**Light and sound toy robot: product brief**

**Who it is for**
- Children of three and up, who want a robot that moves, plays and lights up as soon as it is switched on.
- Parents who want a gift that works out of the box, with nothing to pair or steer.

**What it does**
- Rolls about a smooth hard floor by itself, with no remote control, and gets away from walls and furniture unaided.
- Lights up in face, ears and chest.
- Plays at least four sounds, each with its own key, pressed with less than 2.5 N.
- Has two arms that the child poses over at least 100 degrees. They stay where they are put.

**Size and supply**
- 230 to 300 mm tall, at most 170 mm wide, and at most 120 mm deep with the arms down.
- At most 550 g with batteries.
- 4.5 V from replaceable AA cells (IEC LR6, up to 14.5 x 50.5 mm).
- Speed 0.1 to 0.25 m/s.

**What it must survive**
- 67 N on either hand, up or down, with the arm at the end of its travel.
- A fall of 850 mm onto a hard floor, with the cells staying inside.
- A child who holds the wheels, or pushes the toy along while it runs.
- Running into a wall without falling over.
- Toy safety rules: the batteries can be reached only with a tool.

**Volume and cost**
- 100,000 a year.
- Factory cost of at most 5 euros without cells, for a shelf price of about 20 euros.

**Maker**
- A toy firm with moulding, printing, painting, sewing and hand assembly. Its suppliers do die casting, pressings, turned and headed parts, springs, rubber, packaging and circuit boards.

**Design reasoning**

## What the brief loads

At the 550 g limit the toy weighs 5.4 N. I put the driven wheels 8.5 mm ahead of the body's middle and the free wheels 21.5 mm behind it. With the weight over the middle, the driven pair carries 21.5/30 of it, or 3.9 N. With 22 mm wheels and friction of 0.5, they slip at 0.5 x 3.9 x 11 = 21 mN m.

A hand pulled by 67 N at the fingertips, 82 mm from the shoulder, gives 5.5 N m. That is far more than the drive ever sees, and it shapes the shoulders.

## Leaving a wall without sensing it

| Option | What it needs | Verdict |
|---|---|---|
| Two motors, bump sensors | second gear train, reversing circuits, sensors | more parts to pay for |
| One reversing motor, castor that steers in reverse | reversing circuit and a sensor or timer | still has to know that it is stuck |
| One motor, wheels in a powered swivelling cage | one motor, one transistor | chosen |

An upright shaft carries a pinion that drives a crown wheel on the axle. While the wheels can roll, the cage keeps its heading. When they are held, the pinion carries the cage round until they find a free way.

The bought 130-size motor turns at about 9,400 rpm on 4.5 V. Wheels of 22 mm need about 170 rpm for 0.2 m/s, so the reduction must be near 54:1. Stages of 10:30, 10:36 and 10:36 give 38.9:1 to the upright shaft, and 10:14 at the axle makes 54.4:1.

- **Rolling:** the motor's rated 0.7 mN m gives 0.7 x 38.9 x 0.9³ = 20 mN m at the shaft and 25 mN m at the axle, against 21 to slip the wheels.
- **Turning:** if both wheels scrub 15 mm from the swivel, the cage needs 0.5 x 3.9 x 15 = 29 mN m. That overloads the motor for the length of a turn. One axle slot has 0.3 mm more headroom, so that its wheel can lift and slip.

The cage bears on a nylon washer. The shaft runs in moulded holes at 242 rpm; their wear is to be worked out.

## A child's hand on the wheels

If a child leans on the toy with 50 N and pushes, the tyres can feed 0.5 x 50 x 11 = 275 mN m back into the gears. So the last gear is loose on its shaft, and a spring presses it against a disc with six 45-degree ridges. The spring is squeezed from 8.2 to 5.9 mm and gives about 5.7 N. At a mean radius of 4.6 mm, with friction near 0.27, the clutch starts to slip at about 45 mN m, and takes up to 58 as the 0.6 mm ridges squeeze the spring further. That is more than a turn needs, and it puts 58/9 = 6.4 N on the gear's teeth.

The shaft is headed with shoulders and a collar. Pinion and disc are pressed to the shoulders, so the shaft's own lengths set the spring.

## Where three cells fit

The cage housing, the gears above it and the rear wheels fill the base. The cells therefore stand side by side in the back of the torso, in a bay 55.5 mm long. The price is a high mass, centred 108 mm over the floor. Two toe pegs, 1 mm clear of the floor and 28 mm ahead of the driven wheels, catch the toy after about 2 degrees of forward tilt. The free wheels stand only 21.5 mm behind the middle, so backward tipping must still be calculated.

The door hooks under the bay's rim with two tabs and closes with one captive M3 screw in a metal insert. Ribs between the cells stiffen it.

## Arms forced past their end

Motors in the arms would add cost, so the arms are posed by hand. Each has a hollow 18.2 mm stub, trapped between the body shells. A rubber ring, squeezed from 1.5 to 1.25 mm, supplies the friction.

With one stop lug at 14 mm radius, 5.5 N m would press with 390 N. Two opposite lugs share it as a couple: 5,500/28 = 196 N each. A lug is 3 mm thick and 9 mm wide. It sees about 13 MPa in bending at the flange and 16 MPa on its face, against about 40 MPa at yield for ABS. If one lug lands first it takes up to double, at a sharp root, so the stops' tolerances and a fillet need working out.

## Lights, keys and wires

One board behind the belly carries five switches; its sound chip and two lamps aren't in the model yet. Each key has 0.3 mm of play, clicks after 0.25 mm more, and stops on its switch 0.1 mm later. A small board in the head feeds visor, ears and forehead. The visor and chest lens are smooth outside and faceted inside, to spread a single lamp.

No wire crosses the swivel or a shoulder. Head wires pass through the fixed neck. The speaker has a finer plug, so it can't be swapped with supply or motor.

## What moulding asks of the pieces

At 100,000 a year moulds pay for themselves. Body and head split into front and back shells with 2 mm walls, drawn front to back. Black trim is moulded in colour and staked. Paint would save ten pieces, but it needs masks and chips.

| Pieces | Material | Process and its demand |
|---|---|---|
| Shells, arms, door, base plate, cage cover | white ABS | moulded; draft on walls, ribs and bosses |
| Brow, bezel, knee plates, grilles, patches, pads | black ABS | moulded; pegs upset into heads |
| Visor, ears, lens, keys, hands | clear blue ABS | moulded; gates mostly on hidden edges |
| Motor pinion, second gear, clutch disc, crown wheel, cage, gear tray and lid | acetal | moulded |
| First and output gears | nylon (PA6) | moulded; every spur mesh pairs nylon with acetal |
| Wheels; tyres | PP; TPE | moulded; tyres stretched on |
| Shafts, rear pins | C10C steel | headed or cut from wire, knurled at the seats |
| Cage pinion | brass C360 | turned, hobbed |
| Battery contacts | brass C260 | stamped, nickel plated |
| Springs | spring steel | coiled |
| Boards | FR4 | etched, placed |

Bought: cells, motor and its capacitor, speaker, switches, LEDs, plugs and sockets, screws, gear pins, friction rings, washers and insert.

## Closing it up

1. Lens, trim, keys and main board go into the front shell.
2. Head, arms and drive are built on the bench and laid in behind. The base plate's edge sits in a groove round the skirt.
3. The back shell, with contacts and switch fitted, closes over them with six screws. The lowest two also clamp the base plate's lugs.
4. Cells and door come last. For repair, the same six screws open the body.

## Check against the brief

- **Size:** met. 260 mm tall (230 to 300), 153 mm wide (limit 170), about 103 mm deep with the arms down (limit 120).
- **Mass, 550 g:** met on estimate. The estimate is a rough 370 g with cells; even at 460 g the toy would pass.
- **4.5 V from AA cells:** met for voltage, 3 x 1.5 V. The thickest cells have only 0.1 mm to spare under the door, so check its tolerances.
- **Speed:** 0.20 m/s unloaded, within 0.1 to 0.25; about 0.17 m/s on the floor, to be tested.
- **Leaving walls unaided; not falling over:** to be tested. If it tips backward, the free wheels must move back.
- **Sounds:** five keys are there, one more than asked; the sound chip and their sounds must still be added.
- **Key force, 2.5 N:** to be tested. The switches take 1.6 N, but a press at a key's edge may need more.
- **Lights:** ears and forehead have lamps; those for visor, chest and belly must still be added.
- **Arm travel, 100 degrees:** met, with 120: 75 down and 45 up. Holding the pose is to be tested.
- **67 N on a hand:** the lugs are sized for it if they share it; arm shells and stop ribs are to be tested.
- **850 mm fall:** to be tested.
- **Held or pushed wheels:** the clutch is sized for it; slip torque is to be tested, since it depends on friction.
- **Tool for the batteries:** met. The door's M3 screw needs a screwdriver.
- **100,000 a year:** the processes suit it; cavities and cycle times are still to be planned.
- **5 euros:** not costed; pieces and labour are to be priced. One motor, no sensors, unpowered arms and straight-drawn shells serve it.

Trade-offs I accept: ten staked trim pieces, and pegs so low that the toy suits only smooth floors. Still open are the cells high in the body, until tipping is settled, and the motor overloaded during turns, until its heating is known.

design.py (build123d, millimetres) builds the pieces and their assembly, and ends with product, the parts list, where each made piece names the folder of its shop programs. Its other words: bodies: what moves as one, the first standing still; joins: how the copies of a body hold; joints: a tree, each at 0 in the pose drawn; holds_by: the pair that keeps a setting, or hand, or load; flexible: thin and springy; stops: copies that meet at the end of a range; couples: gears, screws, belts and cables; followers: pushed along until they touch; rolls: how it runs on the floor; cables: drawn only; order: each copy with the way it comes from, and how far; show: about six seconds of the product at work; along: threaded on before the wire is fixed; yearly: how many are made in a year; spec: the ratings, loads, sizes and flows of such a product; drives: what moves each axis. Part 1 of 3:

FILE: design.py
"""Light and sound toy robot with a bump-and-go drive. It faces -y; its left arm is at +x; head and body part at y = 0."""

import functools
import math
from typing import NamedTuple

from build123d import *
from build123d.topology import SkipClean


FRONT, BACK, TOP, BOTTOM, LEFT, RIGHT = -1, 1, 1, -1, 1, -1
WALL, ARM_WALL, HAND_WALL, RIB = 2.0, 1.7, 1.3, 1.6
DRAFT = math.tan(math.radians(1))  # on walls and ribs
PIN_DRAFT = math.tan(math.radians(0.6))  # on bosses and in bores
LEAN = math.tan(math.radians(2))  # of a sculpted skin where it meets its seam
SKIN_GAP = 0.08  # under trim and lenses
LIP, LIP_H = 0.95, 1.2  # tongue of a front shell, in the rebate of a back shell

# Sculpted skins are cages of rows: a zone starts and ends on a row, and is drawn toward the rows between.
# Body and head: z at the seam, half width, front depth, its fullness, lobe of each leg, dip at the front,
# back depth, its fullness
BODY_ROWS = [
    (4.3, 59, 39.3, 0.5, 10.5, 0, 36, 0.4), (19.3, 58.7, 39.2, 0.5, 10.5, 0, 35.7, 0.4),  # sole
    (21.6, 58.6, 39.2, 0.5, 10.5, 0, 35.6, 0.4), (22.6, 55, 37.7, 0.45, 10.2, 0, 33.5, 0.4),  # welt
    (37, 54.5, 37.3, 0.3, 8.5, 1, 33.5, 0.5), (47.5, 48, 32.3, 0.4, 6, 3.7, 32, 0.75),  # foot
    (71.5, 46.3, 32.4, 0.4, 6, 13, 29.5, 0.7),  # leg
    (74, 46.1, 32.3, 0.4, 6, 13, 29.3, 0.7), (75, 42.3, 30.2, 0.35, 5.3, 13, 27, 0.6),  # top of the leg
    (85.5, 40, 32.5, 0.45, 2.5, 11.5, 27.5, 0.6),  # belt
    (89, 43.3, 39, 0.2, 1, 9.5, 31.7, 0.7), (100, 42.5, 42, 0.25, 1.7, 2, 32.6, 0.85), (113, 41, 41, 0.3, 1.7, 4, 31.7, 0.85),  # belly
    (115, 41.6, 44, 0.55, 1.5, 3.2, 32.3, 0.85), (130, 41.5, 44, 0.65, 0.5, 0, 32, 0.7), (149.5, 41.3, 39, 0.5, 0, -1.5, 29.5, 0.5), (154.5, 41, 14, 0.6, 0, 0, 14, 0.6),  # chest
    (156, 40.8, 8, 0.6, 0, 0, 8, 0.6), (157, 14, 6, 0.6, 0, 0, 6, 0.6)]  # shoulders
BODY_ZONES = [(0, 1), (1, 3), (3, 5), (5, 6), (6, 8), (8, 9), (9, 12), (12, 16), (16, 18)]
SOLE, FOOT, LEG, BELT, CHEST = 0, 2, 3, 5, 7
SHOULDER_DROP = 1.2  # inside, the chest's last row lies so much lower at the seam, for a full wall over the shoulders
# Raised outer side of each boot: z, half width, then depth and x of its edge in front and behind.
CHEEK_ROWS = [(21, 56.8, 43.5, 39.7, 30.5, 42), (36, 56.6, 42, 40.5, 29.5, 42.5), (49.5, 53, 27, 43.3, 22, 44), (54.3, 49.2, 4, 45, 5, 45.5)]
HEAD_ROWS = [(z, half, front, 0, 0, dip, back, 0) for z, half, front, dip, back in [
    (159.3, 12, 12, 0, 12), (160.5, 50, 68, 1, 41), (182, 51, 58.5, 4.5, 53), (209, 53, 49, 0, 57), (235, 51.5, 50, 0, 53), (251, 28, 39, 0, 26), (251.6, 4, 4, 0, 4)]]
# Crest: distance from the seam, half width, z of its foot, of its widest line and of its top.
CREST_ROWS = {FRONT: [(0, 10, 232, 241, 258.6), (14, 9.5, 232.3, 241, 258.3), (27, 8.5, 232.6, 241, 255.5), (38.5, 7.3, 233, 241, 251.8), (40.3, 7.1, 233.2, 241, 251.2), (40.8, 5.6, 234.6, 241, 249.6)],
              BACK: [(0, 10, 232, 241, 258.6), (16, 9.6, 230, 239, 258.3), (32, 8.5, 222, 232, 251), (40, 7, 218, 224, 230)]}
BEAD_ROWS = {FRONT: [(0, 4, 252, 255.5, 260), (14, 3.9, 251.7, 255.2, 259.8), (26, 3.7, 249, 252.5, 257), (35, 3.4, 246.5, 250, 254), (37.5, 3.3, 246, 249.3, 253.2), (38, 1.5, 247.5, 249.2, 250.5)],
             BACK: [(0, 4, 252, 255.5, 260), (16, 3.9, 251.5, 255, 259.8), (31, 3.5, 244, 247.5, 252.5), (37, 2.5, 230, 233, 236)]}
NOSE_Y, NOSE_Z, NOSE_OVAL = 40.8, 240.8, (4.4, 7)  # the face of the crest, with the forehead lamp
RIDGE_X, RIDGE_Z, RIDGE_R, RIDGE_ROD, RIDGE_ANGLE = 20, 202, 42.6, 6.3, {FRONT: 33, BACK: 62}  # side ridges of the helmet
STRAP_X, STRAP_TOP, STRAP_ROD, STRAP = 30, 154.4, 3.4, {FRONT: (120, 48), BACK: (130, 55)}  # shoulder straps: z of the centre, angle
MOUTH, MOUTH_H = [(0, 178.6), (3, 179.4), (9.8, 180), (8.3, 167), (0, 167)], 0.55  # the pad of the mouth, as x and z; its top dips in the middle
MOUTH_BARS, MOUTH_ROD, MOUTH_HALF = [177.3, 174.2, 171.3, 168.8], 2.0, 11  # z of its bars
DIMPLES, DIMPLE_D = [(SOLE, 18.3), (BELT, 71)], 5
DIMPLE_WALL = 1.5  # a pad behind the sole's dimple

# Outlines seen from the front, as x and z; the symmetric ones start on the centre line.
VISOR = [(215.4, 38.7, 208.7), (192.3, 37.2, 198.4)]  # upper and lower arc: z in the middle, x and z of the end
CHIN_GUARD, CHIN_STEP = [(0, 189.3), (9, 190.8), (19, 192.4), (29, 194.7), (37.9, 197.4), (37.9, 201), (0, 201)], 0.7  # the pointed ledge under the visor
VISOR_SUNK, VISOR_T, LENS_BORDER = 0.5, 1.9, 1.7  # the border of a lens has no facets
VISOR_SEAT, VISOR_SEAT_X = 1.3, 30  # ledges behind the visor's upper and lower edge
CLIP_X, CLIP_W = 23.2, 7.5  # four clips at the edges of the visor
CLIP_T, CLIP_L, CLIP_BARB = 1.1, 11, 0.85  # each catches by 0.5, at 2% of strain
LENS_PROUD, LENS_SUNK, LENS_FLANGE = 0.9, 1.15, 1.3  # the flange of the chest lens lies in a recess under the bezel
BROW, BROW_H = [(230, 39.6, 217.5), (217.7, 41.8, 209.5)], 2.4
BEZEL_LINE = [(0, 145), (13, 144.6), (23.5, 141.8), (29, 134.5), (28.7, 126.5), (24.8, 121.9), (19.5, 121.2), (13.3, 124.5), (6.5, 129), (0, 130.4)]
BEZEL_W, BEZEL_H = 4.8, 2.6
KNEE, KNEE_H, KNEE_BOSS = [(17.3, 48.7), (32.3, 50.3), (30.3, 60), (18.3, 59.6)], 1.1, (24.2, 55.2)
GRILLE, GRILLE_RIBS, GRILLE_SUNK = [(9.6, 43.8), (39.2, 45.6), (36.6, 31.9), (13.6, 31.6)], 4, 0.35
POCKET = [(11, 70.2), (23.8, 70.8), (23.5, 79.2), (11, 73.8)]  # on the belt
FACET = (3.4, 7.2, 0.5)  # diamonds in the inner face of visor and chest lens: width, height, depth
PEG_D, PEG_SEAT, PEG_HEAD = 2.0, 4.0, (3.4, 0.8)  # staked pegs of the black trim
BROW_PEGS, BEZEL_PEGS = [(-17, 222), (17, 222)], [(-13, 144.6), (13, 144.6), (-19.5, 121.2), (19.5, 121.2)]
KNEE_PEGS, GRILLE_PEGS = [(20.6, 52.5), (28, 53.5)], [(16.5, 38), (24, 38.5), (31.5, 39)]

EAR_Z, EAR_D, EAR_X, EAR_TOP = 202, 34, 49.1, 57.1  # EAR_X: the face of the white collar
EAR_DIMPLES = [(9.6, 10), (13.4, 16)]  # radius, count
EAR_LAMP_X = 42.7  # the flange of a 3 mm LED
NECK_D, NECK_Z, NECK_BORE = 50, 159.3, 36.4
EMBLEM_Z, EMBLEM_R, EMBLEM_Y, BUTTON_D, KEY_GAP = 103, 18.8, -49, 12, 3
KEY_INNER, KEY_STEM_R, GUIDE_Y, KEY_PLAY = 7.7, 13, -32.5, 0.3  # play over the switch
KEY_CLICK, KEY_OVERTRAVEL = 0.25, 0.1  # the switch clicks, and then bottoms and stops its key
KEY_TRAVEL = KEY_CLICK + KEY_OVERTRAVEL
KEY_SPARE = 0.4  # left under the key's feet then, so that a low switch clicks too; they land on the board only under a blow

# Arms lie along -y from the shoulder axis, seam level, sizes for the left one.
SHOULDER_Z, SHOULDER_FACE, ARM_RANGE = 135.2, 42.7, (-45, 75)
STUB_D, STUB_BORE, STUB_FLANGE, SHOULDER_BORE, SHOULDER_PAD = 18.2, 11, 3.6, 18.5, 38.4
STUB_RIM, STUB_PIN = 2.1, (1.6, 2.5, 8.2)  # height of the flange; two pins key its halves together: diameter, length, radius
LUG_R, LUG_W, STOP_FACE, STOP_T = 16, 9, 4, 3  # a lug on each half; with their stop ribs they bear 67 N at the hand
ORING_X, ORING = 40.5, (16, 1.5)
# Shoulder cap: x, then its front, rear, underside and top, and its fullness.
CAP_ROWS = [(43.2, -19, 21, -17.3, 21.3, 0), (56.5, -19.8, 23.5, -20.5, 25.2, 0.1), (68.7, -17.5, 27.5, -20.5, 26, 0.2), (76, -12.5, 17.5, -10, 20, 0.1), (76.6, -1.5, 7, 0, 0, 0)]
CRANK, WRIST_Z = (-26, -51), 5.5  # the seam climbs along the forearm
# Arm and hand: y, then the inner side, outer side, underside and top, and the fullness.
LIMB_ROWS = [(2, 49, 71.5, -11.5, 13.5, 0.3), (-12, 46.5, 75.6, -13, 16.3, 0.75), (-26, 45.5, 71.8, -14.8, 11.2, 0.7),  # upper arm
             (-27, 44.2, 73.6, -17.6, 15, 0.5), (-38, 44.7, 76, -16, 13.3, 0.5), (-51, 48, 71, -5.6, 14.4, 0.55),  # forearm
             (-52, 46.9, 71.9, -6.6, 15.6, 0.5), (-55, 46.9, 71.9, -6.6, 15.6, 0.5), (-55.7, 48.7, 70, -4.9, 14.2, 0.5)]  # cuff
LIMB_ZONES = [(0, 2), (2, 5), (5, 8)]
WRIST_ROW = (51.3, 67.7, -1.8, 11.6, 0.4)  # the neck of the hand in the cuff
PALM_ROWS = [(-56.2, 49.6, 69.4, -3.6, 13.6, 0.4), (-59.5, 48, 71.5, -4.9, 16.3, 0.4), (-64, 49.5, 72.8, -3.2, 17.3, 0.4), (-69, 51.5, 72.7, 0.4, 16.7, 0.4)]
FINGER_ROWS = [PALM_ROWS[-1], (-75, 53.5, 72.6, 2.4, 16, 0.4), (-81.6, 53.6, 72.2, 1.8, 12.6, 0.4), (-81.9, 55, 70.2, WRIST_Z, WRIST_Z, 0.4)]
FINGER_GROOVE, FINGER_TIP = 0.7, 1.1
THUMB_ROWS = [(-59, 52, 58, 2, 10, 0), (-66, 47, 56, 0.5, 15.5, 0), (-77.5, 44.5, 52.5, 1.5, 13, 0), (-78, 47.2, 49.8, WRIST_Z, WRIST_Z, 0)]
HAND_PINS = [(54.5, -63.5), (66.5, -63.5)]
PAD_X, PAD_Y, PAD_Z, PAD_SIZE, PAD_RIBS = 58.4, -36.8, 13.7, (7.8, 16), 8
PATCH, PATCH_PEGS = [(45, -0.6), (51.5, 0.6), (59, 6.6), (65, 18.6), (54, 16.6), (45, 14.4)], [(49, 7), (55, 11)]
PATCH_H, PATCH_SUNK = 0.55, 0.75  # over and under the skin
ELBOW_KNOB, ELBOW_POINT, ARM_STUD = (71.3, -25.3), (60, -27.5, -13.5), (58.2, -22.2, 13.6)
ARM_SCREWS = [(60, -1), (59.5, -45.5)]

SHELL_SCREW, BODY_SCREW, SMALL_SCREW, SWITCH_SCREW = (2.6, 8), (2.6, 10), (2.3, 8), (2.3, 5)
TUBE_D, TUBE_BORE, PILOT_DEPTH = 8.4, 5.6, 20
HEAD_SCREWS = [(0, 250), (-27, 169), (27, 169)]
SOLE_SCREW = (49, 14)  # also passes a lug of the base plate
BODY_SCREWS = [(s * x, z) for x, z in [SOLE_SCREW, (36, 63), (27, 147)] for s in (RIGHT, LEFT)]

# Battery bay for three AA cells (IEC LR6, 14.5 x 50.5 at most), switch and speaker
PACK_Y, PACK_HALF, PACK_Z = 33.5, 25.8, (62.5, 143)
CELL_D, CELL_L, CELL_PITCH = 14.3, 50.3, 15
BAY_HALF, BAY_FLOOR, BAY_Z, BAY_L, BAY_WALL, DOOR_T = 22.6, 16.8, 80.5, 55.5, 1.8, 1.6
CONTACT_T, CONTACT_H, CONTACT_TAB, CONTACT_FOLD, BRIDGE_W, END_W = 0.38, 12, 3, 2.2, 26, 11
CONTACT_PIP = (2.2, 0.8)  # top and height of the dimple that meets a cell's plus pole, or centres a spring
CONTACT_SLOT, CONTACT_LAP, CONTACT_GUIDE = 0.5, 1.3, 1.6  # each plate slides into a slot at both edges
CELL_SPRING = (0.4, 4.6, 3, 7.5)  # wire, diameter, coils, free length
BRIDGES, END_CONTACTS = [(-CELL_PITCH / 2, 1), (CELL_PITCH / 2, -1)], [(-CELL_PITCH, -1), (CELL_PITCH, 1)]  # x, end of the bay (1 the top); minus, then plus
DOOR_SCREW, DOOR_TAB, DOOR_BOSS, RETAINER_T = (-5.5, 73), 7, 2, 0.5
DOOR_EAR, DOOR_HOOK = 2.1, 2.1  # each tab crosses the end wall of the bay, and hooks under the rim beyond it
DOOR_RIBS, DOOR_RIB = (-CELL_PITCH / 2, CELL_PITCH / 2), (0.9, 3.5)  # two ribs stand between the cells, and each ends in a tab: x; thickness and height
DOOR_BOSS_D, DOOR_TONGUE = 10, (9.6, 20)  # the screw's boss, and the width of its tongue at tip and root
SWITCH_AT, SWITCH_Y, SWITCH_HOLES, SWITCH_TRAVEL = (10.5, 70), 27, 15, 3
SPEAKER_Z, SPEAKER_Y, SPEAKER_D = 206, 44.6, 28

# Boards
BOARD_T, BOARD_R, BOARD_HOLE, MAIN_Y, LAMP_Y = 1.6, 2, 2.6, -25.5, -26
WIRE_D, LED_LEADS = 1, (1.25, 4)
# JST series: pitch, rim at each end, depth behind and before the pins, height without and with the plug, hole in the board
PH, ZH = (2, 0.95, 2.8, 1.7, 6, 8, 0.75), (1.5, 0.75, 2.2, 1.3, 4.5, 5.6, 0.73)
MAIN_OUTLINE = [(-23, -20.5), (23, -20.5), (29, -12), (29, 15), (19, 25), (19, 38), (-19, 38), (-19, 25), (-29, 15), (-29, -12)]  # about the emblem's centre
MAIN_HOLES = [(-20, -16.5), (20, -16.5), (-25, 10), (25, 10)]
BOARD_PIN, BOARD_PIN_TIP, BOARD_PLAY = 2, (0.8, 1.9), 0.3  # pins at the main board's edges centre its switches under the keys; tip: diameter, length
MAIN_PINS = [(15, -20.5, -90), (27, 17, 45)]  # where they bear on the left edges, and the angle of the edge's normal
KEY_PLACES = [(0, 0)] + [(KEY_STEM_R * math.cos(math.radians(a)), KEY_STEM_R * math.sin(math.radians(a))) for a in (45, 135, 225, 315)]
MAIN_LAMPS = [(0, 8.2), (0, 34)]  # emblem, chest
MAIN_SOCKETS = {"supply": (21.5, -4, 2), "motor": (-21.5, -4, 2), "speaker": (13, 20, 2, ZH), "head": (0, 24, 3)}  # x, y, ways; PH, but the speaker's takes no other lead
LAMP_OUTLINE = [(-14, -8), (14, -8), (14, 24), (-14, 24)]  # about the visor lamp
LAMP_Z, LAMP_HOLES = 204, [(-9, 20), (9, 20)]
LAMP_SOCKETS = {"left ear": (9.5, 2, 2), "right ear": (-9.5, 2, 2), "forehead": (0, 20.5, 2), "head": (0, 11, 3)}

# Base and bump-and-go drive
PLATE_Z, TOE_PEG = (6.3, 8.1), (38.5, -36.5, 4.2, 1)  # the toe peg shows: x, y, diameter, height over the floor
LEDGE_LAP, LEDGE_T, LEDGE_REACH = {TOP: 4, BOTTOM: 3}, 2.2, {FRONT: 46, BACK: 36}  # the groove of the skirt; the plate bears at toes and heels
PLATE_LUG, PLATE_RIB = (2, 3), (1.3, 5)  # thickness, and rim round the screw; thickness and height
SWIVEL_Y, CAGE_D, WELL_D, WELL_TOP, WELL_HUB = -8.5, 45, 48, 26, 9.6
WHEEL_D, TRACK, AXLE_L, REAR_D, REAR_AT, REAR_PIN_L, GEAR_PIN_L = 22, 30, 36, 20, (27, 21.5), 12, 20
SHAFT_D, RUN_D, PRESS_D, TIGHT_D = 2, 2.2, 1.94, 1.98  # steel pins and shaft ends, their moulded bearings, knurled seats in acetal and PP, and in ABS and brass
JOURNAL_D, SHAFT_COLLAR, AXLE_COLLAR = 3, (5.5, 1.2), (4.6, 1)  # upright shaft and axle between their ends, and their headed collars
MODULE, CAGE_MODULE, SHIFT, BACKLASH = 0.5, 0.7, 0.4, 0.1
PINION, FIRST_TEETH, SECOND_TEETH, OUTPUT_TEETH, CROWN_TEETH = 10, 30, 36, 36, 14
SECOND_AT = (-MODULE * (PINION + OUTPUT_TEETH) / 2, SWIVEL_Y)
FIRST_AT = (SECOND_AT[0], SWIVEL_Y + MODULE * (PINION + SECOND_TEETH) / 2)
MOTOR_AT = (FIRST_AT[0] + MODULE * (PINION + FIRST_TEETH) / 2, FIRST_AT[1])
TRAY_X, TRAY_Y, TRAY_Z, TRAY_SEAT, LID_Z = (-24, 12.5), (-21, 14.5), 33, 36, 55
HOOK_W, HOOK_BARB, HOOK_PLAY = 5, 1.1, 0.25  # the barb passes the can and catches 0.6 of its end cap
TRAY_POSTS, LID_SCREWS = [(6.5, 7), (-15, -16), (-13, 9), (2.5, -17)], [(8.8, -17.3), (-20.3, 10.8)]
SHAFT_Z, CAGE_PINION_H, COLLAR_Z, OUTPUT_Z, SECOND_Z, FIRST_Z, FACE_W = (14.6, 58), 4, 35.1, 41.6, 47.2, 50.2, 2.5
CLUTCH_SPRING, CLUTCH_RAMPS = (0.5, 4.5, 4, 8.2), 6  # wire, diameter, coils, free length
CAGE_Z, CAGE_RIB_X, CAGE_SCREWS = (4.5, 24.4), 10.5, [(0, -15), (0, 15)]
MOTOR_SIZE, MOTOR_TAB, MOTOR_RPM, MOTOR_RATED = (20.1, 15.1, 25), 6.6, 9400, 0.0007  # size 130, 6 V winding on 4.5 V
MOTOR_Z, MOTOR_SHAFT, PINION_Z, PINION_H, PINION_WAY = LID_Z + 1.5, 9, FIRST_Z - 1, 4.5, 6.7  # the pinion passes the lid on its motor
GATE_PAD, GATE_RING = 1.8, 3.9  # three pads on the web of a compound gear take its pin gates
RATIO, CROWN_RATIO = FIRST_TEETH * SECOND_TEETH * OUTPUT_TEETH / PINION**3, CROWN_TEETH / PINION


# ---- Plain features


def turned(profile, at=Plane.XY):
    """A profile of (r, z) turned about the plane's normal; a third number rounds that corner."""
    with BuildPart() as part:
        with BuildSketch(Plane.XZ) as sketch:
            with BuildLine():
                Polyline(*[p[:2] for p in profile], close=True)
            make_face()
            for r, z, *rounding in profile:
                if rounding:
                    fillet(sketch.vertices().sort_by_distance((r, z, 0))[0], rounding[0])
        revolve(axis=Axis.Z)
    return part.solid().transform_shape(at.reverse_transform)


def along_x(x=0, y=0, z=0, hand=LEFT):
    return Plane((x, y, z), (0, 0, 1), (hand, 0, 0))


def along_y(x, z, side=BACK, y=0):
    return Plane((x, y, z), (0, 0, 1), (0, side, 0))


def along_z(x, y, side=TOP, z=0):
    return Plane((x, y, z), (1, 0, 0), (0, 0, side))


def post(at, start, end, d, draft=PIN_DRAFT):
    """A round boss or core pin along the plane's normal: d across at start, growing toward end by its draft."""
    far = d / 2 + draft * abs(end - start)
    return turned([(0, start), (d / 2, start), (far, end), (0, end)], at)


def block(x, y, z, axis="y", draft=DRAFT, corner=0):
    """A box between two values each way, at size at the first value along the axis and growing from there by the draft."""
    spans = {"x": x, "y": y, "z": z}
    (a0, a1), (u0, u1), (v0, v1) = [spans[k] for k in {"x": "xyz", "y": "yzx", "z": "zxy"}[axis]]
    plane = {"x": Plane.YZ, "y": Plane.ZX, "z": Plane.XY}[axis]
    with BuildPart() as part:
        with BuildSketch(plane.offset(a0)):
            with Locations(((u0 + u1) / 2, (v0 + v1) / 2)):
                RectangleRounded(abs(u1 - u0), abs(v1 - v0), corner) if corner else Rectangle(abs(u1 - u0), abs(v1 - v0))
        extrude(amount=a1 - a0, taper=-math.degrees(math.atan(draft)))
    return part.solid()


def half_space(side, axis="y", level=0):
    spans = {k: (-300, 300) for k in "xyz"} | {axis: (level, level + side * 300)}
    return block(**spans, axis=axis, draft=0)


def ball(at, d):
    return Solid.make_sphere(d / 2, Plane(at, (0.6, 0, -0.8), (0.8, 0, 0.6)))


def bow(at, radius, start, end, rod, tips=(False, True)):
    """A round rod bent about the plane's normal from one angle to another, with ball tips."""
    with BuildPart() as part:
        with BuildSketch(Plane.XZ):
            with Locations(Location((radius, 0), 180)):
                Circle(rod)
        revolve(axis=Axis.Z, revolution_arc=end - start)
        for tip, angle, way in zip(tips, (0, end - start), (-1, 1)):
            if tip:
                cap = Plane((radius, 0, 0), (-1, 0, 0), (0, way, 0))
                add(Solid.make_sphere(rod, cap, angle1=0).rotate(Axis.Z, angle))
    return part.solid().rotate(Axis.Z, start).transform_shape(at.reverse_transform)


def outline(points, radius=0, smooth=False):
    """A face in the XY plane: a polygon with rounded corners (one radius, or one for each), or a closed curve."""
    with BuildSketch() as sketch:
        with BuildLine():
            Spline(*points, periodic=True) if smooth else Polyline(*points, close=True)
        make_face()
        for point, r in zip(points, radius if isinstance(radius, tuple) else [radius] * len(points)):
            if r:
                fillet(sketch.vertices().sort_by_distance((*point, 0))[0], r)
    return sketch.face()


def band(arcs, grow, radius):
    """A symmetric face between an upper and a lower arc, with round corners."""
    upper, lower = [[(-x - grow, end + way * grow), (0, middle + way * grow), (x + grow, end + way * grow)] for (middle, x, end), way in zip(arcs, (1, -1))]
    with BuildSketch() as sketch:
        with BuildLine():
            ThreePointArc(*upper)
            ThreePointArc(*lower)
            Line(upper[0], lower[0])
            Line(upper[-1], lower[-1])
        make_face()
        fillet(sketch.vertices(), radius + grow)
    return sketch.face()


def prism(face, near=-10, far=-70, draft=0):
    """A face of x and z drawn along y; it shrinks by the draft on its way."""
    start, way = Plane.XZ.offset(-near) * face, (0, far - near, 0)
    return Solid.extrude_taper(start, way, math.degrees(math.atan(draft))) if draft else Solid.extrude(start, way)


def mirrored(points):
    """A half outline that starts and ends on the centre line, made whole."""
    return points + [(-x, z) for x, z in points[-2:0:-1]]


def handed(shape, hand):
    return shape if hand == LEFT else shape.mirror(Plane.YZ)


# ---- Sculpted skins


def skin(zones, closed=False, shut=False, cranked=False):
    """A solid under Bezier zones. A zone is a list of rows, a row a list of spans, a span its poles.
    Open rows run from seam to seam and get a flat face there (one a zone, if cranked); with shut, the last row lies in that face."""
    faces = [Face.make_bezier_surface([row[k] for row in zone]) for zone in zones for k in range(len(zone[0]))]
    curves = lambda row: [Edge.make_bezier(*span) for span in row]
    chord = lambda row: [] if closed else [Edge.make_line(row[0][0], row[-1][-1])]
    for run in [] if closed else [[zone] for zone in zones] if cranked else [zones]:
        seams = [Edge.make_bezier(*[row[k][k] for row in zone]) for zone in run for k in (0, -1)]
        faces.append(Face(Wire(seams + chord(run[0][0]) + (curves if shut else chord)(run[-1][-1]))))
    faces += [Face(Wire(curves(row) + chord(row))) for row in [zones[0][0], zones[-1][-1]][:2 - shut]]
    return sewn(faces)


def sewn(faces):
    solid = Solid(Shell(faces)).fix()
    return solid if solid.volume > 0 else Solid(solid.wrapped.Reversed())


def inset(profile, wall):
    """A profile of (station, radius) moved inward by wall, with mitred corners."""
    ways = [math.atan2(b[1] - a[1], b[0] - a[0]) for a, b in zip(profile, profile[1:])]
    moved = []
    for (s, r), before, after in zip(profile, ways[:1] + ways, ways + ways[-1:]):
        way, reach = (before + after) / 2, wall / math.cos((after - before) / 2)
        moved.append((s + reach * math.sin(way), r - reach * math.cos(way)))
    return moved


def blend(poles, t):
    """The point or row at t along a Bezier curve."""
    while len(poles) > 1:
        poles = [[a + (b - a) * t for a, b in zip(p, q)] for p, q in zip(poles, poles[1:])]
    return poles[0]


def side_rows(rows, side, wall):
    """The rows of the front or the back, wall inside the skin: z, half width, depth, fullness, lobe, dip."""
    rows = [(z, w, d, full, lobe, dip) if side == FRONT else (z, w, back, back_full, 0.4 * lobe, 0) for z, w, d, full, lobe, dip, back, back_full in rows]
    seam, middle = inset([r[:2] for r in rows], wall), inset([(r[0] - r[5], r[2]) for r in rows], wall)
    return [(z, w, d - 0.02 * wall * r[4], r[3], r[4], 0 if r in (rows[0], rows[-1]) else z - low) for r, (z, w), (low, d) in zip(rows, seam, middle)]


def ring(row, side, rise=0):
    """The two spans of a row of body or head."""
    z, w, d, full, lobe, dip = row
    plan = [(0, d), ((0.31 - 0.012 * lobe) * w, d + 1.1 * lobe), ((0.63 + 0.1 * full - 0.01 * lobe) * w, (0.88 + 0.2 * full) * d + 2 * lobe),
            ((0.88 + 0.1 * full - 0.004 * lobe) * w, (0.63 + 0.3 * full) * d + 1.2 * lobe), (w - (LEAN + 0.012 * lobe) * 0.35 * d, (0.31 + 0.1 * full) * d), (w, 0)]
    left = [(x, side * depth, z - dip * (1 - x / w) + rise * depth) for x, depth in plan]
    return [[(-x, y, z) for x, y, z in reversed(left)], left]


def arch(a, b, height, full):
    """Poles of an arch from a to b."""
    shoulder, lean, low, high = (b - a) * (0.3 - 0.2 * full), LEAN * 0.65 * abs(height), (0.62 + 0.3 * full) * height, (1.29 - 0.15 * full) * height
    return [(a, 0), (a + lean, low), (a + shoulder, high), (b - shoulder, high), (b - lean, low), (b, 0)]


def spot(zone, x, z):
    """The y of a zone of body or head at x and z."""
    point = lambda u, v: blend(blend_rows(v), u)
    blend_rows = lambda v: [blend([row[1][k] for row in zone], v) for k in range(6)]
    u = v = 0.5
    for _ in range(12):
        p, pu, pv = point(u, v), point(u + 1e-4, v), point(u, v + 1e-4)
        a, b, c, d = [(q[k] - p[k]) * 1e4 for k in (0, 2) for q in (pu, pv)]
        ex, ez = abs(x) - p[0], z - p[2]
        u, v = u + (d * ex - b * ez) / (a * d - b * c), v + (a * ez - c * ex) / (a * d - b * c)
    return point(u, v)[1]


class HalfShell(NamedTuple):
    """A moulded half shell as its tool sees it."""
    whole: Solid  # the outside, down to the seam
    room: Solid  # the inside, down to the seam
    inside: list = []  # bosses and ribs, which stand in the room
    mouths: list = []  # bores, slots and rebates that the core forms
    outside: list = []  # windows, recesses and holes that the cavity forms
    proud: list = []  # lips and pins past the seam


def merge(shapes, mode=Mode.ADD):
    """Adds, subtracts or intersects shapes in the open part."""
    with SkipClean():
        for shape in shapes if isinstance(shapes, list) else [shapes]:
            add(shape, mode=mode, clean=False)


def joined(*shapes):
    with BuildPart() as part:
        merge(list(shapes))
    return part.part


def hollow(shell):
    with BuildPart() as room:
        merge(shell.room)
        merge(shell.inside, Mode.SUBTRACT)
        merge(shell.mouths)
    return room.part


def half_shell(shell):
    with BuildPart() as part:
        merge(shell.whole)
        merge(hollow(shell), Mode.SUBTRACT)
        merge(shell.proud)
        merge(shell.outside, Mode.SUBTRACT)
    return part.part


def pilot_line(start, way, screw, depth):
    """The profile of a tapping screw's blind pilot, from its floor to its lead-in."""
    pilot, floor = round(0.4 * screw[0] - 0.01, 2), start + way * depth
    return [(0, floor), (pilot - PIN_DRAFT * depth, floor), (pilot, start + way * 0.4), (pilot + 0.3, start)]


def pilot_boss(at, start, end, screw=SHELL_SCREW, depth=PILOT_DEPTH):
    """A boss from start to end, with its pilot."""
    r, (*hole, mouth) = screw[0], pilot_line(start, math.copysign(1, end - start), screw, depth)
    return turned([mouth, (r, start), (r + PIN_DRAFT * abs(end - start), end), (0, end), *hole], at)


def pilot_hole(at, start, way, screw, depth):
    """A pilot that runs on into the wall under a short boss."""
    return turned([*pilot_line(start, way, screw, depth), (0, start)], at)


def screw_well(at, length):
    """The well that a screw sinks into from outside, and its hole through the floor."""
    return turned([(0, -0.5), (1.45, -0.5), (1.45, WALL), (TUBE_BORE / 2, WALL), (TUBE_BORE / 2 + PIN_DRAFT * length, length), (0, length)], at)


def seam_lips(zones_at, side, spans):
    """Tongues on a front shell, or rebates in a back shell, over spans of (x, z) along the seam."""
    def face(wall):
        left = [[row[1][-1] for row in zone] for zone in zones_at(side, wall)]
        edges = [Edge.make_bezier(*[(s * x, y, z) for x, y, z in poles]) for poles in left for s in (LEFT, RIGHT)]
        return Face(Wire(edges + [Edge.make_line(p, (-p[0], *p[1:])) for p in (left[0][0], left[-1][-1])]))

    rim = face(WALL - LIP - 0.03) - face(WALL - 0.03) if side == FRONT else face(LIP) - face(WALL + 0.5)
    grow, height = (0, LIP_H) if side == FRONT else (0.3, LIP_H + 0.2)
    lip = Compound([Solid.extrude(f, (0, height, 0)) for f in rim.faces()])
    return [solid for (x0, x1), (z0, z1) in spans for s in (LEFT, RIGHT) for solid in (lip & block((s * (x0 - grow), s * (x1 + grow)), (-1, 3), (z0 - grow, z1 + grow), draft=0)).solids()]


def peg_seat(zone, x, z):
    """The y of the flat inside a front shell on which a trim's peg is staked."""
    return round(spot(zone, x, z) + PEG_SEAT + 0.03 * abs(x), 1)


def peg(at, root, seat, staked=True):
    """A peg from its root through to the seat: with its head, or as moulded with the same volume."""
    r, (head, high) = PEG_D / 2, PEG_HEAD
    if staked:
        return turned([(0, root), (r + PIN_DRAFT * (seat - root), root), (r, seat), (head / 2, seat), (head / 2, seat + high, 0.6), (0, seat + high)], at)
    tail = 0.95 * high * (head / PEG_D) ** 2
    return post(at, seat + tail, root, PEG_D - 2 * PIN_DRAFT * tail)


def peg_hole(at, seat):
    return post(at, seat - 0.5, seat + 9, PEG_D + 0.09)


def facets(zone, half, z0, z1):
    """All that lies behind a sheet of diamond facets, whose feet stand on the zone: the steel that forms the inner face of a lens."""
    width, height, depth = FACET
    xs, run = [0.0], (z0 + z1) / 2
    while xs[-1] < half:  # even steps along the curve
        slope = (spot(zone, xs[-1] + 0.5, run) - spot(zone, xs[-1], run)) / 0.5
        xs.append(xs[-1] + width / 2 / math.hypot(1, slope))
    xs, zs = [-x for x in xs[:0:-1]] + xs, [z0 + k * height / 2 for k in range(math.ceil(2 * (z1 - z0) / height) + 1)]
    grid = [[(x, spot(zone, x, z) - depth * ((i + j) % 2), z) for j, z in enumerate(zs)] for i, x in enumerate(xs)]
    flat, sheets = lambda p: (p[0], 0, p[2]), []
    for i in range(len(xs) - 1):
        for j in range(len(zs) - 1):
            a, b, c, d = grid[i][j], grid[i + 1][j], grid[i + 1][j + 1], grid[i][j + 1]
            sheets += [(a, b, c), (a, c, d)] if (i + j) % 2 == 0 else [(a, b, d), (b, c, d)]
    for edge in (grid[0], grid[-1], [c[0] for c in grid], [c[-1] for c in grid]):
        sheets.append((*edge, flat(edge[-1]), flat(edge[0])))
    sheets.append([flat(p) for p in (grid[0][0], grid[-1][0], grid[-1][-1], grid[0][-1])])
    return sewn([Face(Wire.make_polygon(points)) for points in sheets])


# ---- Head


def head_zones(side, wall=0):
    return [[ring(row, side) for row in side_rows(HEAD_ROWS, side, wall)]]


@functools.cache
def head_skin(side, wall=0):
    return skin(head_zones(side, wall))


def crest(rows, side, wall=0):
    """An egg section carried from the seam over the helmet; a fifth and sixth row round its nose."""
    last = rows[-1][0] - wall
    rings = [[[(x, side * y * last / rows[-1][0], mid + h) for x, h in arch(wall - half, half - wall, height, 0)][::way]
              for height, way in ((top - wall - mid, 1), (foot + wall - mid, -1))] for y, half, foot, mid, top in rows]
    return skin([rings[:4], rings[3:]] if len(rows) > 4 else [rings], closed=True)


def helmet(side, wall):
    """The ball with its crest, side ridges and ear collars, wall inside the skin."""
    r, x = EAR_D / 2, EAR_X - wall
    collar = [(0, 34), (r + 4.2 - wall, 34), (r + 3.5 - wall * 0.8, x - 0.4, 1.6 - 0.6 * wall), (0, x + 0.4)]
    ears = [turned(collar, along_x(z=EAR_Z, hand=hand)) & half_space(side) for hand in (LEFT, RIGHT)]
    ridges = [bow(along_x(hand * (RIDGE_X - 0.5 * wall), 0, RIDGE_Z, -side), RIDGE_R - 1.05 * wall, 0, RIDGE_ANGLE[side] - wall, RIDGE_ROD) for hand in (LEFT, RIGHT)]
    return [head_skin(side, wall), crest(CREST_ROWS[side], side, wall), *ridges, *ears]


def head_half(side):
    """What the two head shells share: helmet, neck stub with its flange, ear holes and ear lamp holders."""
    r, z = NECK_BORE / 2 - 0.15, NECK_Z - WALL - 0.15
    stub = turned([(0, z - 1.9), (r + 3, z - 1.7), (r + 3, z - 0.35), (r, z), (r, NECK_Z + 1.2), (0, NECK_Z + 1.2)]) & half_space(side)
    outer = [*helmet(side, 0), crest(BEAD_ROWS[side], side), stub]
    room = joined(*helmet(side, WALL), post(Plane.XY, z - 3, NECK_Z + 4, 2 * (r - WALL), 0) & half_space(side))
    ears = [along_x(z=EAR_Z, hand=hand) for hand in (LEFT, RIGHT)]
    holders = [block((hand * 41.4, hand * 45), (0, side * 30), (EAR_Z - 3.4, EAR_Z + 3.4), draft=PIN_DRAFT) for hand in (LEFT, RIGHT)]
    lamp = [(u, EAR_LAMP_X + x) for u, x in [(0, -3), (1.65, -3), (1.65, -0.1), (2.05, -0.1), (2.05, 1.1), (1.6, 1.1), (1.6, 3.3), (0, 3.3)]]
    mouths = [turned(lamp, ear) for ear in ears] + [post(ear, 46.2, EAR_X + 2, EAR_D + 0.3, 0) for ear in ears]
    return outer, room, holders, [m & half_space(side) for m in mouths]


HEAD_LIPS = [((30, 50), (167, 180)), ((27.5, 50), (224.5, 246))]


def visor_clips():
    """For each clip: a plane on the visor's edge, with x along the edge and z out of it, and the y at which its barb catches."""
    clips = []
    for (middle, x, end), way in zip(VISOR, (TOP, BOTTOM)):
        radius = (x**2 + (middle - end) ** 2) / (2 * abs(middle - end))
        angle = math.asin(CLIP_X / radius)
        z = middle - way * radius * (1 - math.cos(angle))
        for hand in (LEFT, RIGHT):
            out = Vector(hand * math.sin(angle), 0, way * math.cos(angle))
            clips.append((Plane((hand * CLIP_X, 0, z), Vector(0, 1, 0).cross(out), out), round(spot(head_zones(FRONT)[0], CLIP_X, z) + CLIP_L, 1)))
    return clips


def visor_prism(grow, radius=1.5):
    return prism(band(VISOR, grow, radius), -56, -22, PIN_DRAFT)


def mouth():
    """A pad with four round bars across it."""
    face = head_zones(FRONT)[0]
    with BuildPart() as bars:
        merge(head_skin(FRONT, -MOUTH_H))
        for z in MOUTH_BARS:
            middle, end = spot(face, 0, z), spot(face, MOUTH_HALF, z)
            radius = (MOUTH_HALF**2 + (end - middle) ** 2) / (2 * (end - middle))
            angle = math.degrees(math.asin(MOUTH_HALF / radius))
            merge(bow(Plane((0, middle + radius + 0.7, z + 0.5), (0, -1, 0), (0, 0, 1)), radius, -angle, angle, MOUTH_ROD, (False, False)))
        merge(prism(outline(mirrored(MOUTH), (2, 6, 0.8, 0.8, 0, 0.8, 0.8, 6)), -40, -56, DRAFT), Mode.INTERSECT)
    return bars.part


@functools.cache
def head_front():
    outer, room, holders, mouths = head_half(FRONT)
    face = head_zones(FRONT)[0]
    with BuildPart() as oval:  # raised surround of the forehead lamp
        for y, less in ((NOSE_Y - 0.3, 0), (NOSE_Y + 0.7, 0.7)):
            with BuildSketch(Plane.XZ.offset(y)):
                with Locations((0, NOSE_Z + 0.8)):
                    Ellipse(NOSE_OVAL[0] - less, NOSE_OVAL[1] - less)
        loft()
    key = block((-2, 2), (-NECK_BORE / 2 - 2.2, -NECK_BORE / 2 + 1), (NECK_Z - 3, NECK_Z + 1))  # keeps the head facing forward
    whole = joined(*outer, mouth(), oval.solid(), key)
    inside = holders + [pilot_boss(along_y(x, z, FRONT), 0, 48) for x, z in HEAD_SCREWS]
    inside += [pilot_boss(along_y(x, LAMP_Z + z, FRONT), -LAMP_Y, 52, SMALL_SCREW, 15) for x, z in LAMP_HOLES]
    inside += [post(along_y(x, z, FRONT), -peg_seat(face, x, z), 55, 4.6) for x, z in BROW_PEGS]
    inside.append(post(along_y(0, NOSE_Z, FRONT), NOSE_Y - 6, NOSE_Y, 7.6))
    mouths.append(post(along_y(0, NOSE_Z, FRONT), NOSE_Y + 2, NOSE_Y - 7, 5.06))  # 5 mm LED
    with BuildPart() as ledge:
        merge(prism(outline(mirrored(CHIN_GUARD), (0, 20, 20, 20, 1, 0, 0, 0, 1, 20, 20, 20)), -56, -22))
        merge(head_skin(FRONT, CHIN_STEP), Mode.SUBTRACT)
    floor, half = VISOR_SUNK + VISOR_T + SKIN_GAP, CLIP_W / 2
    with BuildPart() as seat:  # takes a push on the visor
        merge(visor_prism(1.8))
        merge(block((-VISOR_SEAT_X - 0.8, VISOR_SEAT_X + 0.8), (-22, -56), (180, 230), draft=PIN_DRAFT), Mode.INTERSECT)
        merge(head_skin(FRONT, floor + VISOR_SEAT), Mode.SUBTRACT)
    with BuildPart() as kept:
        merge(block((-VISOR_SEAT_X, VISOR_SEAT_X), (-56, -20), (180, 230), draft=PIN_DRAFT))
        merge(head_skin(FRONT, floor), Mode.INTERSECT)
    with BuildPart() as recess:
        merge(visor_prism(0.3))
        merge(kept.part, Mode.SUBTRACT)
    inside += [seat.part] + [at * block((-half + 0.3, half - 0.3), (catch - 0.05, -56), (0, 1.7), draft=PIN_DRAFT) for at, catch in visor_clips()]  # the barbs catch on these ribs
    outside = [recess.part, visor_prism(0.3 - VISOR_SEAT), ledge.part] + [at * block((-half - 0.2, half + 0.2), (catch + 1, -56), (-2, 0.3), draft=PIN_DRAFT) for at, catch in visor_clips()]
    outside += [peg_hole(along_y(x, z, FRONT), -peg_seat(face, x, z)) for x, z in BROW_PEGS]
    return HalfShell(whole, room, inside, mouths, outside, seam_lips(head_zones, FRONT, HEAD_LIPS))


@functools.cache
def head_back():
    outer, room, holders, mouths = head_half(BACK)
    r, y = SPEAKER_D / 2, SPEAKER_Y
    seat = turned([(r - 2, y), (r + 0.1, y), (r + 0.15, y - 2), (r + 1.4, y - 2), (r + 1.55, y + 8), (r - 2.15, y + 8)], along_y(0, SPEAKER_Z))
    inside = holders + [seat] + [post(along_y(x, z), 0, 48, TUBE_D) for x, z in HEAD_SCREWS]
    grid = [(3.6 * (i + j / 2), 3.6 * j * math.sin(math.radians(60))) for i in range(-3, 4) for j in range(-3, 4) if abs(i + j) < 4]
    holes = [post(along_y(x, SPEAKER_Z + z), y + 0.5, y + 10, 2.5) for x, z in grid if math.hypot(x, z) < 10]
    return HalfShell(joined(*outer), room, inside, mouths + seam_lips(head_zones, BACK, HEAD_LIPS), holes + [screw_well(along_y(x, z), 48) for x, z in HEAD_SCREWS])


def make_head_front():
    return half_shell(head_front())


def make_head_back():
    return half_shell(head_back())


def make_brow(staked=True):
    face = head_zones(FRONT)[0]
    with BuildPart() as brow:
        merge(prism(band(BROW, 0.2, 2.2), -10, -56, PIN_DRAFT))
        merge(head_skin(FRONT, -BROW_H), Mode.INTERSECT)
        fillet([edge for edge in brow.edges() if edge.bounding_box().max.Y < -12 and edge.bounding_box().size.X > 0.01], 1.1)
        merge(head_skin(FRONT, -SKIN_GAP), Mode.SUBTRACT)
        merge([peg(along_y(x, z), spot(face, x, z) - 1.2, peg_seat(face, x, z), staked) for x, z in BROW_PEGS])
    return brow.part


def visor_clip(at, catch):
    """An arm that runs back from the visor's edge, with a barb that has a lead-in of 20 degrees"""
    root, face, tip = catch - CLIP_L - 4, 0.24, catch + 2.6
    lean = PIN_DRAFT * (catch - root)
    section = [(root, face - lean), (catch, face), (catch, CLIP_BARB), (catch + 0.4, CLIP_BARB), (tip, 0.05), (tip, face - CLIP_T + 0.03), (root, face - CLIP_T - lean)]
    arm = Solid.extrude(Plane.YZ.offset(-CLIP_W / 2) * outline(section), (CLIP_W, 0, 0))
    return at * (arm & block((0.2 - CLIP_W / 2, CLIP_W / 2 - 0.2), (tip + 0.1, root - 0.1), (-3, 3), draft=PIN_DRAFT))


def make_visor():
    """Smooth outside and faceted inside; it snaps into its recess from the front."""
    with BuildPart() as field:
        merge(visor_prism(0.1 - LENS_BORDER, 2.5))
        merge(facets(head_zones(FRONT, VISOR_SUNK + VISOR_T - 0.15)[0], VISOR[0][1], VISOR[1][0] - 2, VISOR[0][0]), Mode.INTERSECT)
    with BuildPart() as visor:
        merge(visor_prism(0.1))
        merge([head_skin(FRONT, VISOR_SUNK + VISOR_T), field.part], Mode.SUBTRACT)
        merge([visor_clip(*clip) for clip in visor_clips()])
        merge(head_skin(FRONT, VISOR_SUNK), Mode.INTERSECT)
    return visor.part


def make_ear():
    """Built along z, from the face of the white collar."""
    r, top, dome, wall = EAR_D / 2, EAR_TOP - EAR_X, 36, 1.5
    height = lambda radius, less=0: top - 0.6 - dome + math.sqrt((dome - less) ** 2 - radius**2)
    arc = lambda radius, less: [(0, height(3, less))] + [(u, height(u, less)) for u in (3, radius / 2, radius)]
    outside, inside = arc(r - 1.6, 0), arc(r - 2.6, wall)
    with BuildPart() as ear:
        with BuildSketch(Plane.XZ):
            with BuildLine():
                ThreePointArc(*outside[1:])
                Polyline(outside[-1], (r - 1.4, 3), (r - 0.5, 2.9), (r - 0.05, 2.2), (r, -2.5), (r + 1.3, -2.5), (r + 1.3, -3.8), (r - wall, -3.8), (r - wall - 0.1, 1.3), inside[-1])
                ThreePointArc(*inside[1:])
                Polyline(inside[1], inside[0], outside[0], outside[1])
            make_face()
        revolve(axis=Axis.Z)
        for radius in (3, 5.8):
            z = height(radius)
            merge(turned([(radius - 1, z - 0.6), (radius - 0.6, z + 0.6, 0.5), (radius + 0.6, z + 0.5, 0.5), (radius + 1, z - 0.6)]))
        for radius, count in EAR_DIMPLES:
            dimple = ball((radius, 0, height(radius) + 1.7), 4)
            merge([dimple.rotate(Axis.Z, 360 * (k + 0.5) / count) for k in range(count)], Mode.SUBTRACT)
    return ear.part


# ---- Body


def body_zones(side, wall=0, drop=0):
    rows, top = side_rows(BODY_ROWS, side, wall), BODY_ZONES[CHEST][1]
    z, *plan, dip = rows[top]
    rows[top] = (z - drop, *plan, dip - drop)
    rings = [ring(row, side) for row in rows]
    rings[0] = ring((rows[0][0] - 1, *rows[0][1:]), side) if wall else ring(rows[0], side, PIN_DRAFT)  # the hem rises by its draft
    return [rings[a:b + 1] for a, b in BODY_ZONES]


@functools.cache
def body_skin(side, wall=0, drop=0):
    return skin(body_zones(side, wall, drop))


def cheek(side, wall):
    rows = [(z, w, *(rest[:2] if side == FRONT else rest[2:])) for z, w, *rest in CHEEK_ROWS]
    rings = []
    for (z, w), (_, _, d, x) in zip(inset([r[:2] for r in rows], wall), rows):
        z, d, x = z - (0 if rings else 2 * wall), max(d - 1.25 * wall, 2), min(x - 0.3 * wall, w - 4)
        plan = [(x - 11, d + 0.4), (x - 1, d), (x + 1, d), (x + 1.5, d), (x + 0.75 * (w - x), 0.7 * d), (w - 0.03 * d, 0.35 * d), (w, 0)]
        rings.append([[(x - 11, 0, z), (x - 11, side * (d + 0.4), z)], [(u, side * depth, z) for u, depth in plan]])
    return skin([rings])


def trunk(side, wall):
    """Skirt and torso with boot cheeks, shoulder barrels and neck collar, wall inside the skin."""
    x, r, top = SHOULDER_FACE - 1.15 * wall, NECK_D / 2 - wall, NECK_Z - 0.15 - wall
    barrel = [(0, 27), (19.8 - wall, 27), (19.5 - wall, x - 0.3, 2.4 - 0.8 * wall), (0, x + 0.15)]
    collar = turned([(0, 146), (r + 0.2, 146), (r, top - 0.3, 1.2 - 0.4 * wall), (0, top + 0.7)]) & half_space(side)
    return [body_skin(side, wall, SHOULDER_DROP if wall else 0), collar, *[handed(cheek(side, wall), hand) for hand in (LEFT, RIGHT)],
            *[turned(barrel, along_x(z=SHOULDER_Z, hand=hand)) & half_space(side) for hand in (LEFT, RIGHT)]]

def arm_stop(side, hand, turn):
    """The rib on which a lug of an arm lands flat; the lower lug is half a turn from the upper, and meets the other shell"""
    angle = ARM_RANGE[(side == FRONT) != bool(turn)] + turn
    way = BOTTOM if turn else TOP
    lug, half = Pos(0, 0, SHOULDER_Z) * Rot(angle, 0, 0), LUG_W / 2 + 0.02
    near, tip = [(lug * Pos(0, way * side * half, z)).position for z in (LUG_R - STOP_FACE, LUG_R)]
    with BuildPart() as rib:
        add(block((hand * (SHOULDER_PAD - STUB_FLANGE - 0.2), hand * 41), (near.Y, side * 32), (tip.Z - way * STOP_T, tip.Z), draft=PIN_DRAFT))
        add(lug * block((-50, 50), (-half, half), (0, 2 * LUG_R), draft=0), mode=Mode.SUBTRACT)
    return rib.solid()


def plate_ledge(side, way):
    """The ledge over or under the edge of the base plate; the groove between them widens toward the seam by its draft"""
    reach, face, far = LEDGE_REACH[side], PLATE_Z[way == TOP] + way * 0.1, 60
    inner = [(side * y, face + way * PIN_DRAFT * (reach - y)) for y in (-1, far)]
    outer = [(side * y, face + LEDGE_T - PIN_DRAFT * (reach - y) if way == TOP else 1) for y in (far, -1)]
    (px, py, d, _), (x, y), r = TOE_PEG, REAR_AT, REAR_D / 2 + 0.8 + RIB
    with BuildPart() as ledge:
        merge(Solid.extrude(Plane.YZ.offset(-far - 5) * outline(inner + outer), (2 * far + 10, 0, 0)))
        merge(Solid.extrude(plate_outline(LEDGE_LAP[way]), (0, 0, 15)), Mode.SUBTRACT)
        if way == TOP:  # clear of the cage housing and the wheel hoods
            merge(post(along_z(0, SWIVEL_Y), 0, 15, WELL_D + 4.4, 0) if side == FRONT else [block((s * x - 5.4, s * x + 5.4), (y + r + 0.6, 0), (0, 15)) for s in (LEFT, RIGHT)], Mode.SUBTRACT)
        elif side == FRONT:  # clear of the toe pegs
            merge([block((s * px - d / 2 - 0.4, s * px + d / 2 + 0.4), (py - d / 2 - 0.3, 0), (0, 15)) for s in (LEFT, RIGHT)], Mode.SUBTRACT)
    return ledge.part


def body_half(side):
    """What the two body shells share: the trunk, shoulder bearings with two stops each, neck bore, and the groove that holds the base plate."""
    centre, angle = STRAP[side]
    straps = [bow(along_x(hand * STRAP_X, 0, centre, -side), STRAP_TOP - centre, 0, angle, STRAP_ROD) for hand in (LEFT, RIGHT)]
    inside, mouths = [plate_ledge(side, way) for way in (TOP, BOTTOM)], [post(Plane.XY, NECK_Z - 4, NECK_Z + 2, NECK_BORE, 0)]
    pad = SHOULDER_BORE / 2 + 3.3
    for hand in (LEFT, RIGHT):
        inside.append(block((hand * SHOULDER_PAD, hand * 43), (0, side * 30), (SHOULDER_Z - pad, SHOULDER_Z + pad), draft=PIN_DRAFT))
        inside += [arm_stop(side, hand, turn) for turn in (0, 180)]
        mouths.append(post(along_x(z=SHOULDER_Z, hand=hand), SHOULDER_PAD - 1, SHOULDER_FACE + 1, SHOULDER_BORE, 0))
    return [*trunk(side, 0), *straps], trunk(side, WALL), inside, [m & half_space(side) for m in mouths]


def bezel_line(grow, steps=40):
    """Points of the chest bezel's centre line, moved outward by grow."""
    line = Edge.make_spline([(x, z, 0) for x, z in mirrored(BEZEL_LINE)], periodic=True)
    return [tuple(line.position_at(k / steps) + line.tangent_at(k / steps).cross(Vector(0, 0, -1)) * grow)[:2] for k in range(steps)]


def chest_window(grow, near, far):
    """The inside of the bezel drawn along y; it shrinks by its draft on the way."""
    ends = [(near, grow), (far, grow - PIN_DRAFT * abs(far - near))]
    return Solid.make_loft([Plane.XZ.offset(-y) * outline(bezel_line(g - BEZEL_W / 2), smooth=True).outer_wire() for y, g in ends], ruled=True)


def lens_flange(play):
    """The outline of the chest lens's flange, drawn along y; it is notched round the pegs of the bezel"""
    with BuildPart() as flange:
        merge(chest_window(LENS_FLANGE + play, -48, -24))
        merge([post(along_y(x, z, FRONT), 50, 22, 4 - 2 * play) for x, z in BEZEL_PEGS], Mode.SUBTRACT)
    return flange.part


def grille_outline(grow=0):
    with BuildSketch() as sketch:
        add(outline(GRILLE, (0.8, 0.8, 2, 2.5)))
        if grow:
            offset(amount=grow)
    return sketch.face()


def sector(grow=0, rim=0):
    """The outline of an emblem key, in the first quadrant."""
    with BuildSketch() as key:
        Circle(EMBLEM_R + grow + rim)
        Circle(KEY_INNER - grow, mode=Mode.SUBTRACT)
        with Locations((KEY_GAP / 2 - grow, KEY_GAP / 2 - grow)):
            Rectangle(40, 40, align=Align.MIN, mode=Mode.INTERSECT)
        fillet(key.vertices(), 1.7 + grow)
    return key.face()


def trim_pegs():
    both = lambda pegs: [(s * x, z) for x, z in pegs for s in (LEFT, RIGHT)]
    return [(zone, x, z) for zone, pegs in ((CHEST, BEZEL_PEGS), (LEG, both(KNEE_PEGS)), (FOOT, both(GRILLE_PEGS))) for x, z in pegs]


BODY_LIPS = [((30, 62), (6.5, 18.5)), ((30, 62), (56, 70)), ((30, 62), (91, 111))]
EMBLEM = Plane((0, GUIDE_Y, EMBLEM_Z), (1, 0, 0), (0, -1, 0))


def board_pin(hand, x, z, normal):
    """A pin beside the main board's edge, with a lead-in"""
    r, off, back = BOARD_PIN / 2, BOARD_PIN / 2 + BOARD_PLAY, -MAIN_Y - BOARD_T
    at = along_y(hand * (x + off * math.cos(math.radians(normal))), EMBLEM_Z + z + off * math.sin(math.radians(normal)), FRONT)
    tip = back - BOARD_PIN_TIP[1]
    return turned([(0, tip), (BOARD_PIN_TIP[0] / 2, tip), (r, back), (r + PIN_DRAFT * (45 - back), 45), (0, 45)], at)


@functools.cache
def body_front():
    outer, room, inside, mouths = body_half(FRONT)
    zones = body_zones(FRONT)
    with BuildPart() as pocket:
        merge(prism(outline(POCKET, 1.1)))
        merge(body_skin(FRONT, -1.3), Mode.INTERSECT)
    outer += [handed(pocket.part, hand) for hand in (LEFT, RIGHT)]
    seats = [(x, z, -peg_seat(zones[zone], x, z)) for zone, x, z in trim_pegs()]
    inside += [post(along_y(x, z, FRONT), seat, 52, 4.2) for x, z, seat in seats]
    inside += [pilot_boss(along_y(x, z, FRONT), PLATE_LUG[0] * (z == SOLE_SCREW[1]), 45) for x, z in BODY_SCREWS]
    inside += [pilot_boss(along_y(x, EMBLEM_Z + z, FRONT), -MAIN_Y, 45, SMALL_SCREW, 7.2) for x, z in MAIN_HOLES]
    inside += [board_pin(hand, *at) for at in MAIN_PINS for hand in (LEFT, RIGHT)]
    inside.append(post(EMBLEM, 0, 16, 2 * EMBLEM_R + 3.2))  # guide of the keys
    window = Solid.extrude_taper(Pos(0, 0, -0.5) * sector(0.25), (0, 0, 14), math.degrees(PIN_DRAFT))
    mouths += [EMBLEM * window.rotate(Axis.Z, a) for a in (0, 90, 180, 270)] + [post(EMBLEM, 14, -0.5, BUTTON_D + 0.4)]
    mouths.append(block((-2.2, 2.2), (-NECK_BORE / 2 - 2.5, -NECK_BORE / 2 + 1), (NECK_Z - 4, NECK_Z + 2)))  # takes the neck's key
    with BuildPart() as recess:
        merge(prism(grille_outline(0.45), -52, -25, PIN_DRAFT))
        merge(body_skin(FRONT, GRILLE_SUNK), Mode.SUBTRACT)
    with BuildPart() as lens_recess:
        merge(lens_flange(0.2))
        merge(body_skin(FRONT, LENS_SUNK), Mode.SUBTRACT)
    with BuildPart() as lens_seat:
        merge(chest_window(LENS_FLANGE + 1.9, -48, -24))
        merge(body_skin(FRONT, LENS_SUNK + 1.5), Mode.SUBTRACT)
    inside.append(lens_seat.part)
    outside = [chest_window(0.1, -48, -24), lens_recess.part, *[handed(recess.part, hand) for hand in (LEFT, RIGHT)], *[peg_hole(along_y(x, z, FRONT), seat) for x, z, seat in seats]]
    dimples = [(0, spot(zones[zone], 0, z) - 1.9, z) for zone, z in DIMPLES]
    inside.append(ball(dimples[0], DIMPLE_D + 2 * DIMPLE_WALL))
    outside += [ball(at, DIMPLE_D) for at in dimples]
    return HalfShell(joined(*outer), joined(*room), inside, mouths, outside, seam_lips(body_zones, FRONT, BODY_LIPS))


def door_outline(grow):
    x, z, half, top = *DOOR_SCREW, BAY_HALF + 1.3 + grow, BAY_Z + BAY_L + 0.3 + grow
    foot, end, ear = BAY_Z - 1.3 - grow, z - DOOR_BOSS_D / 2 - 0.8 - grow, bay_end(1) + DOOR_EAR + grow
    tip, root, tab = [width / 2 + grow for width in (*DOOR_TONGUE, DOOR_TAB)]
    tongue = [(x - root, foot), (x - tip, end), (x + tip, end), (x + root, foot)]
    ears = [corner for u in DOOR_RIBS[::-1] for corner in ((u + tab, top), (u + tab, ear), (u - tab, ear), (u - tab, top))]
    return outline([(-half, top), (-half, foot), *tongue, (half, foot), (half, top), *ears], (1, 1, 4, 4, 4, 4, 1, 1) + (1.5, 0, 0, 1.5) * len(DOOR_RIBS))


def bay_end(end):
    return BAY_Z + BAY_L * (end > 0)
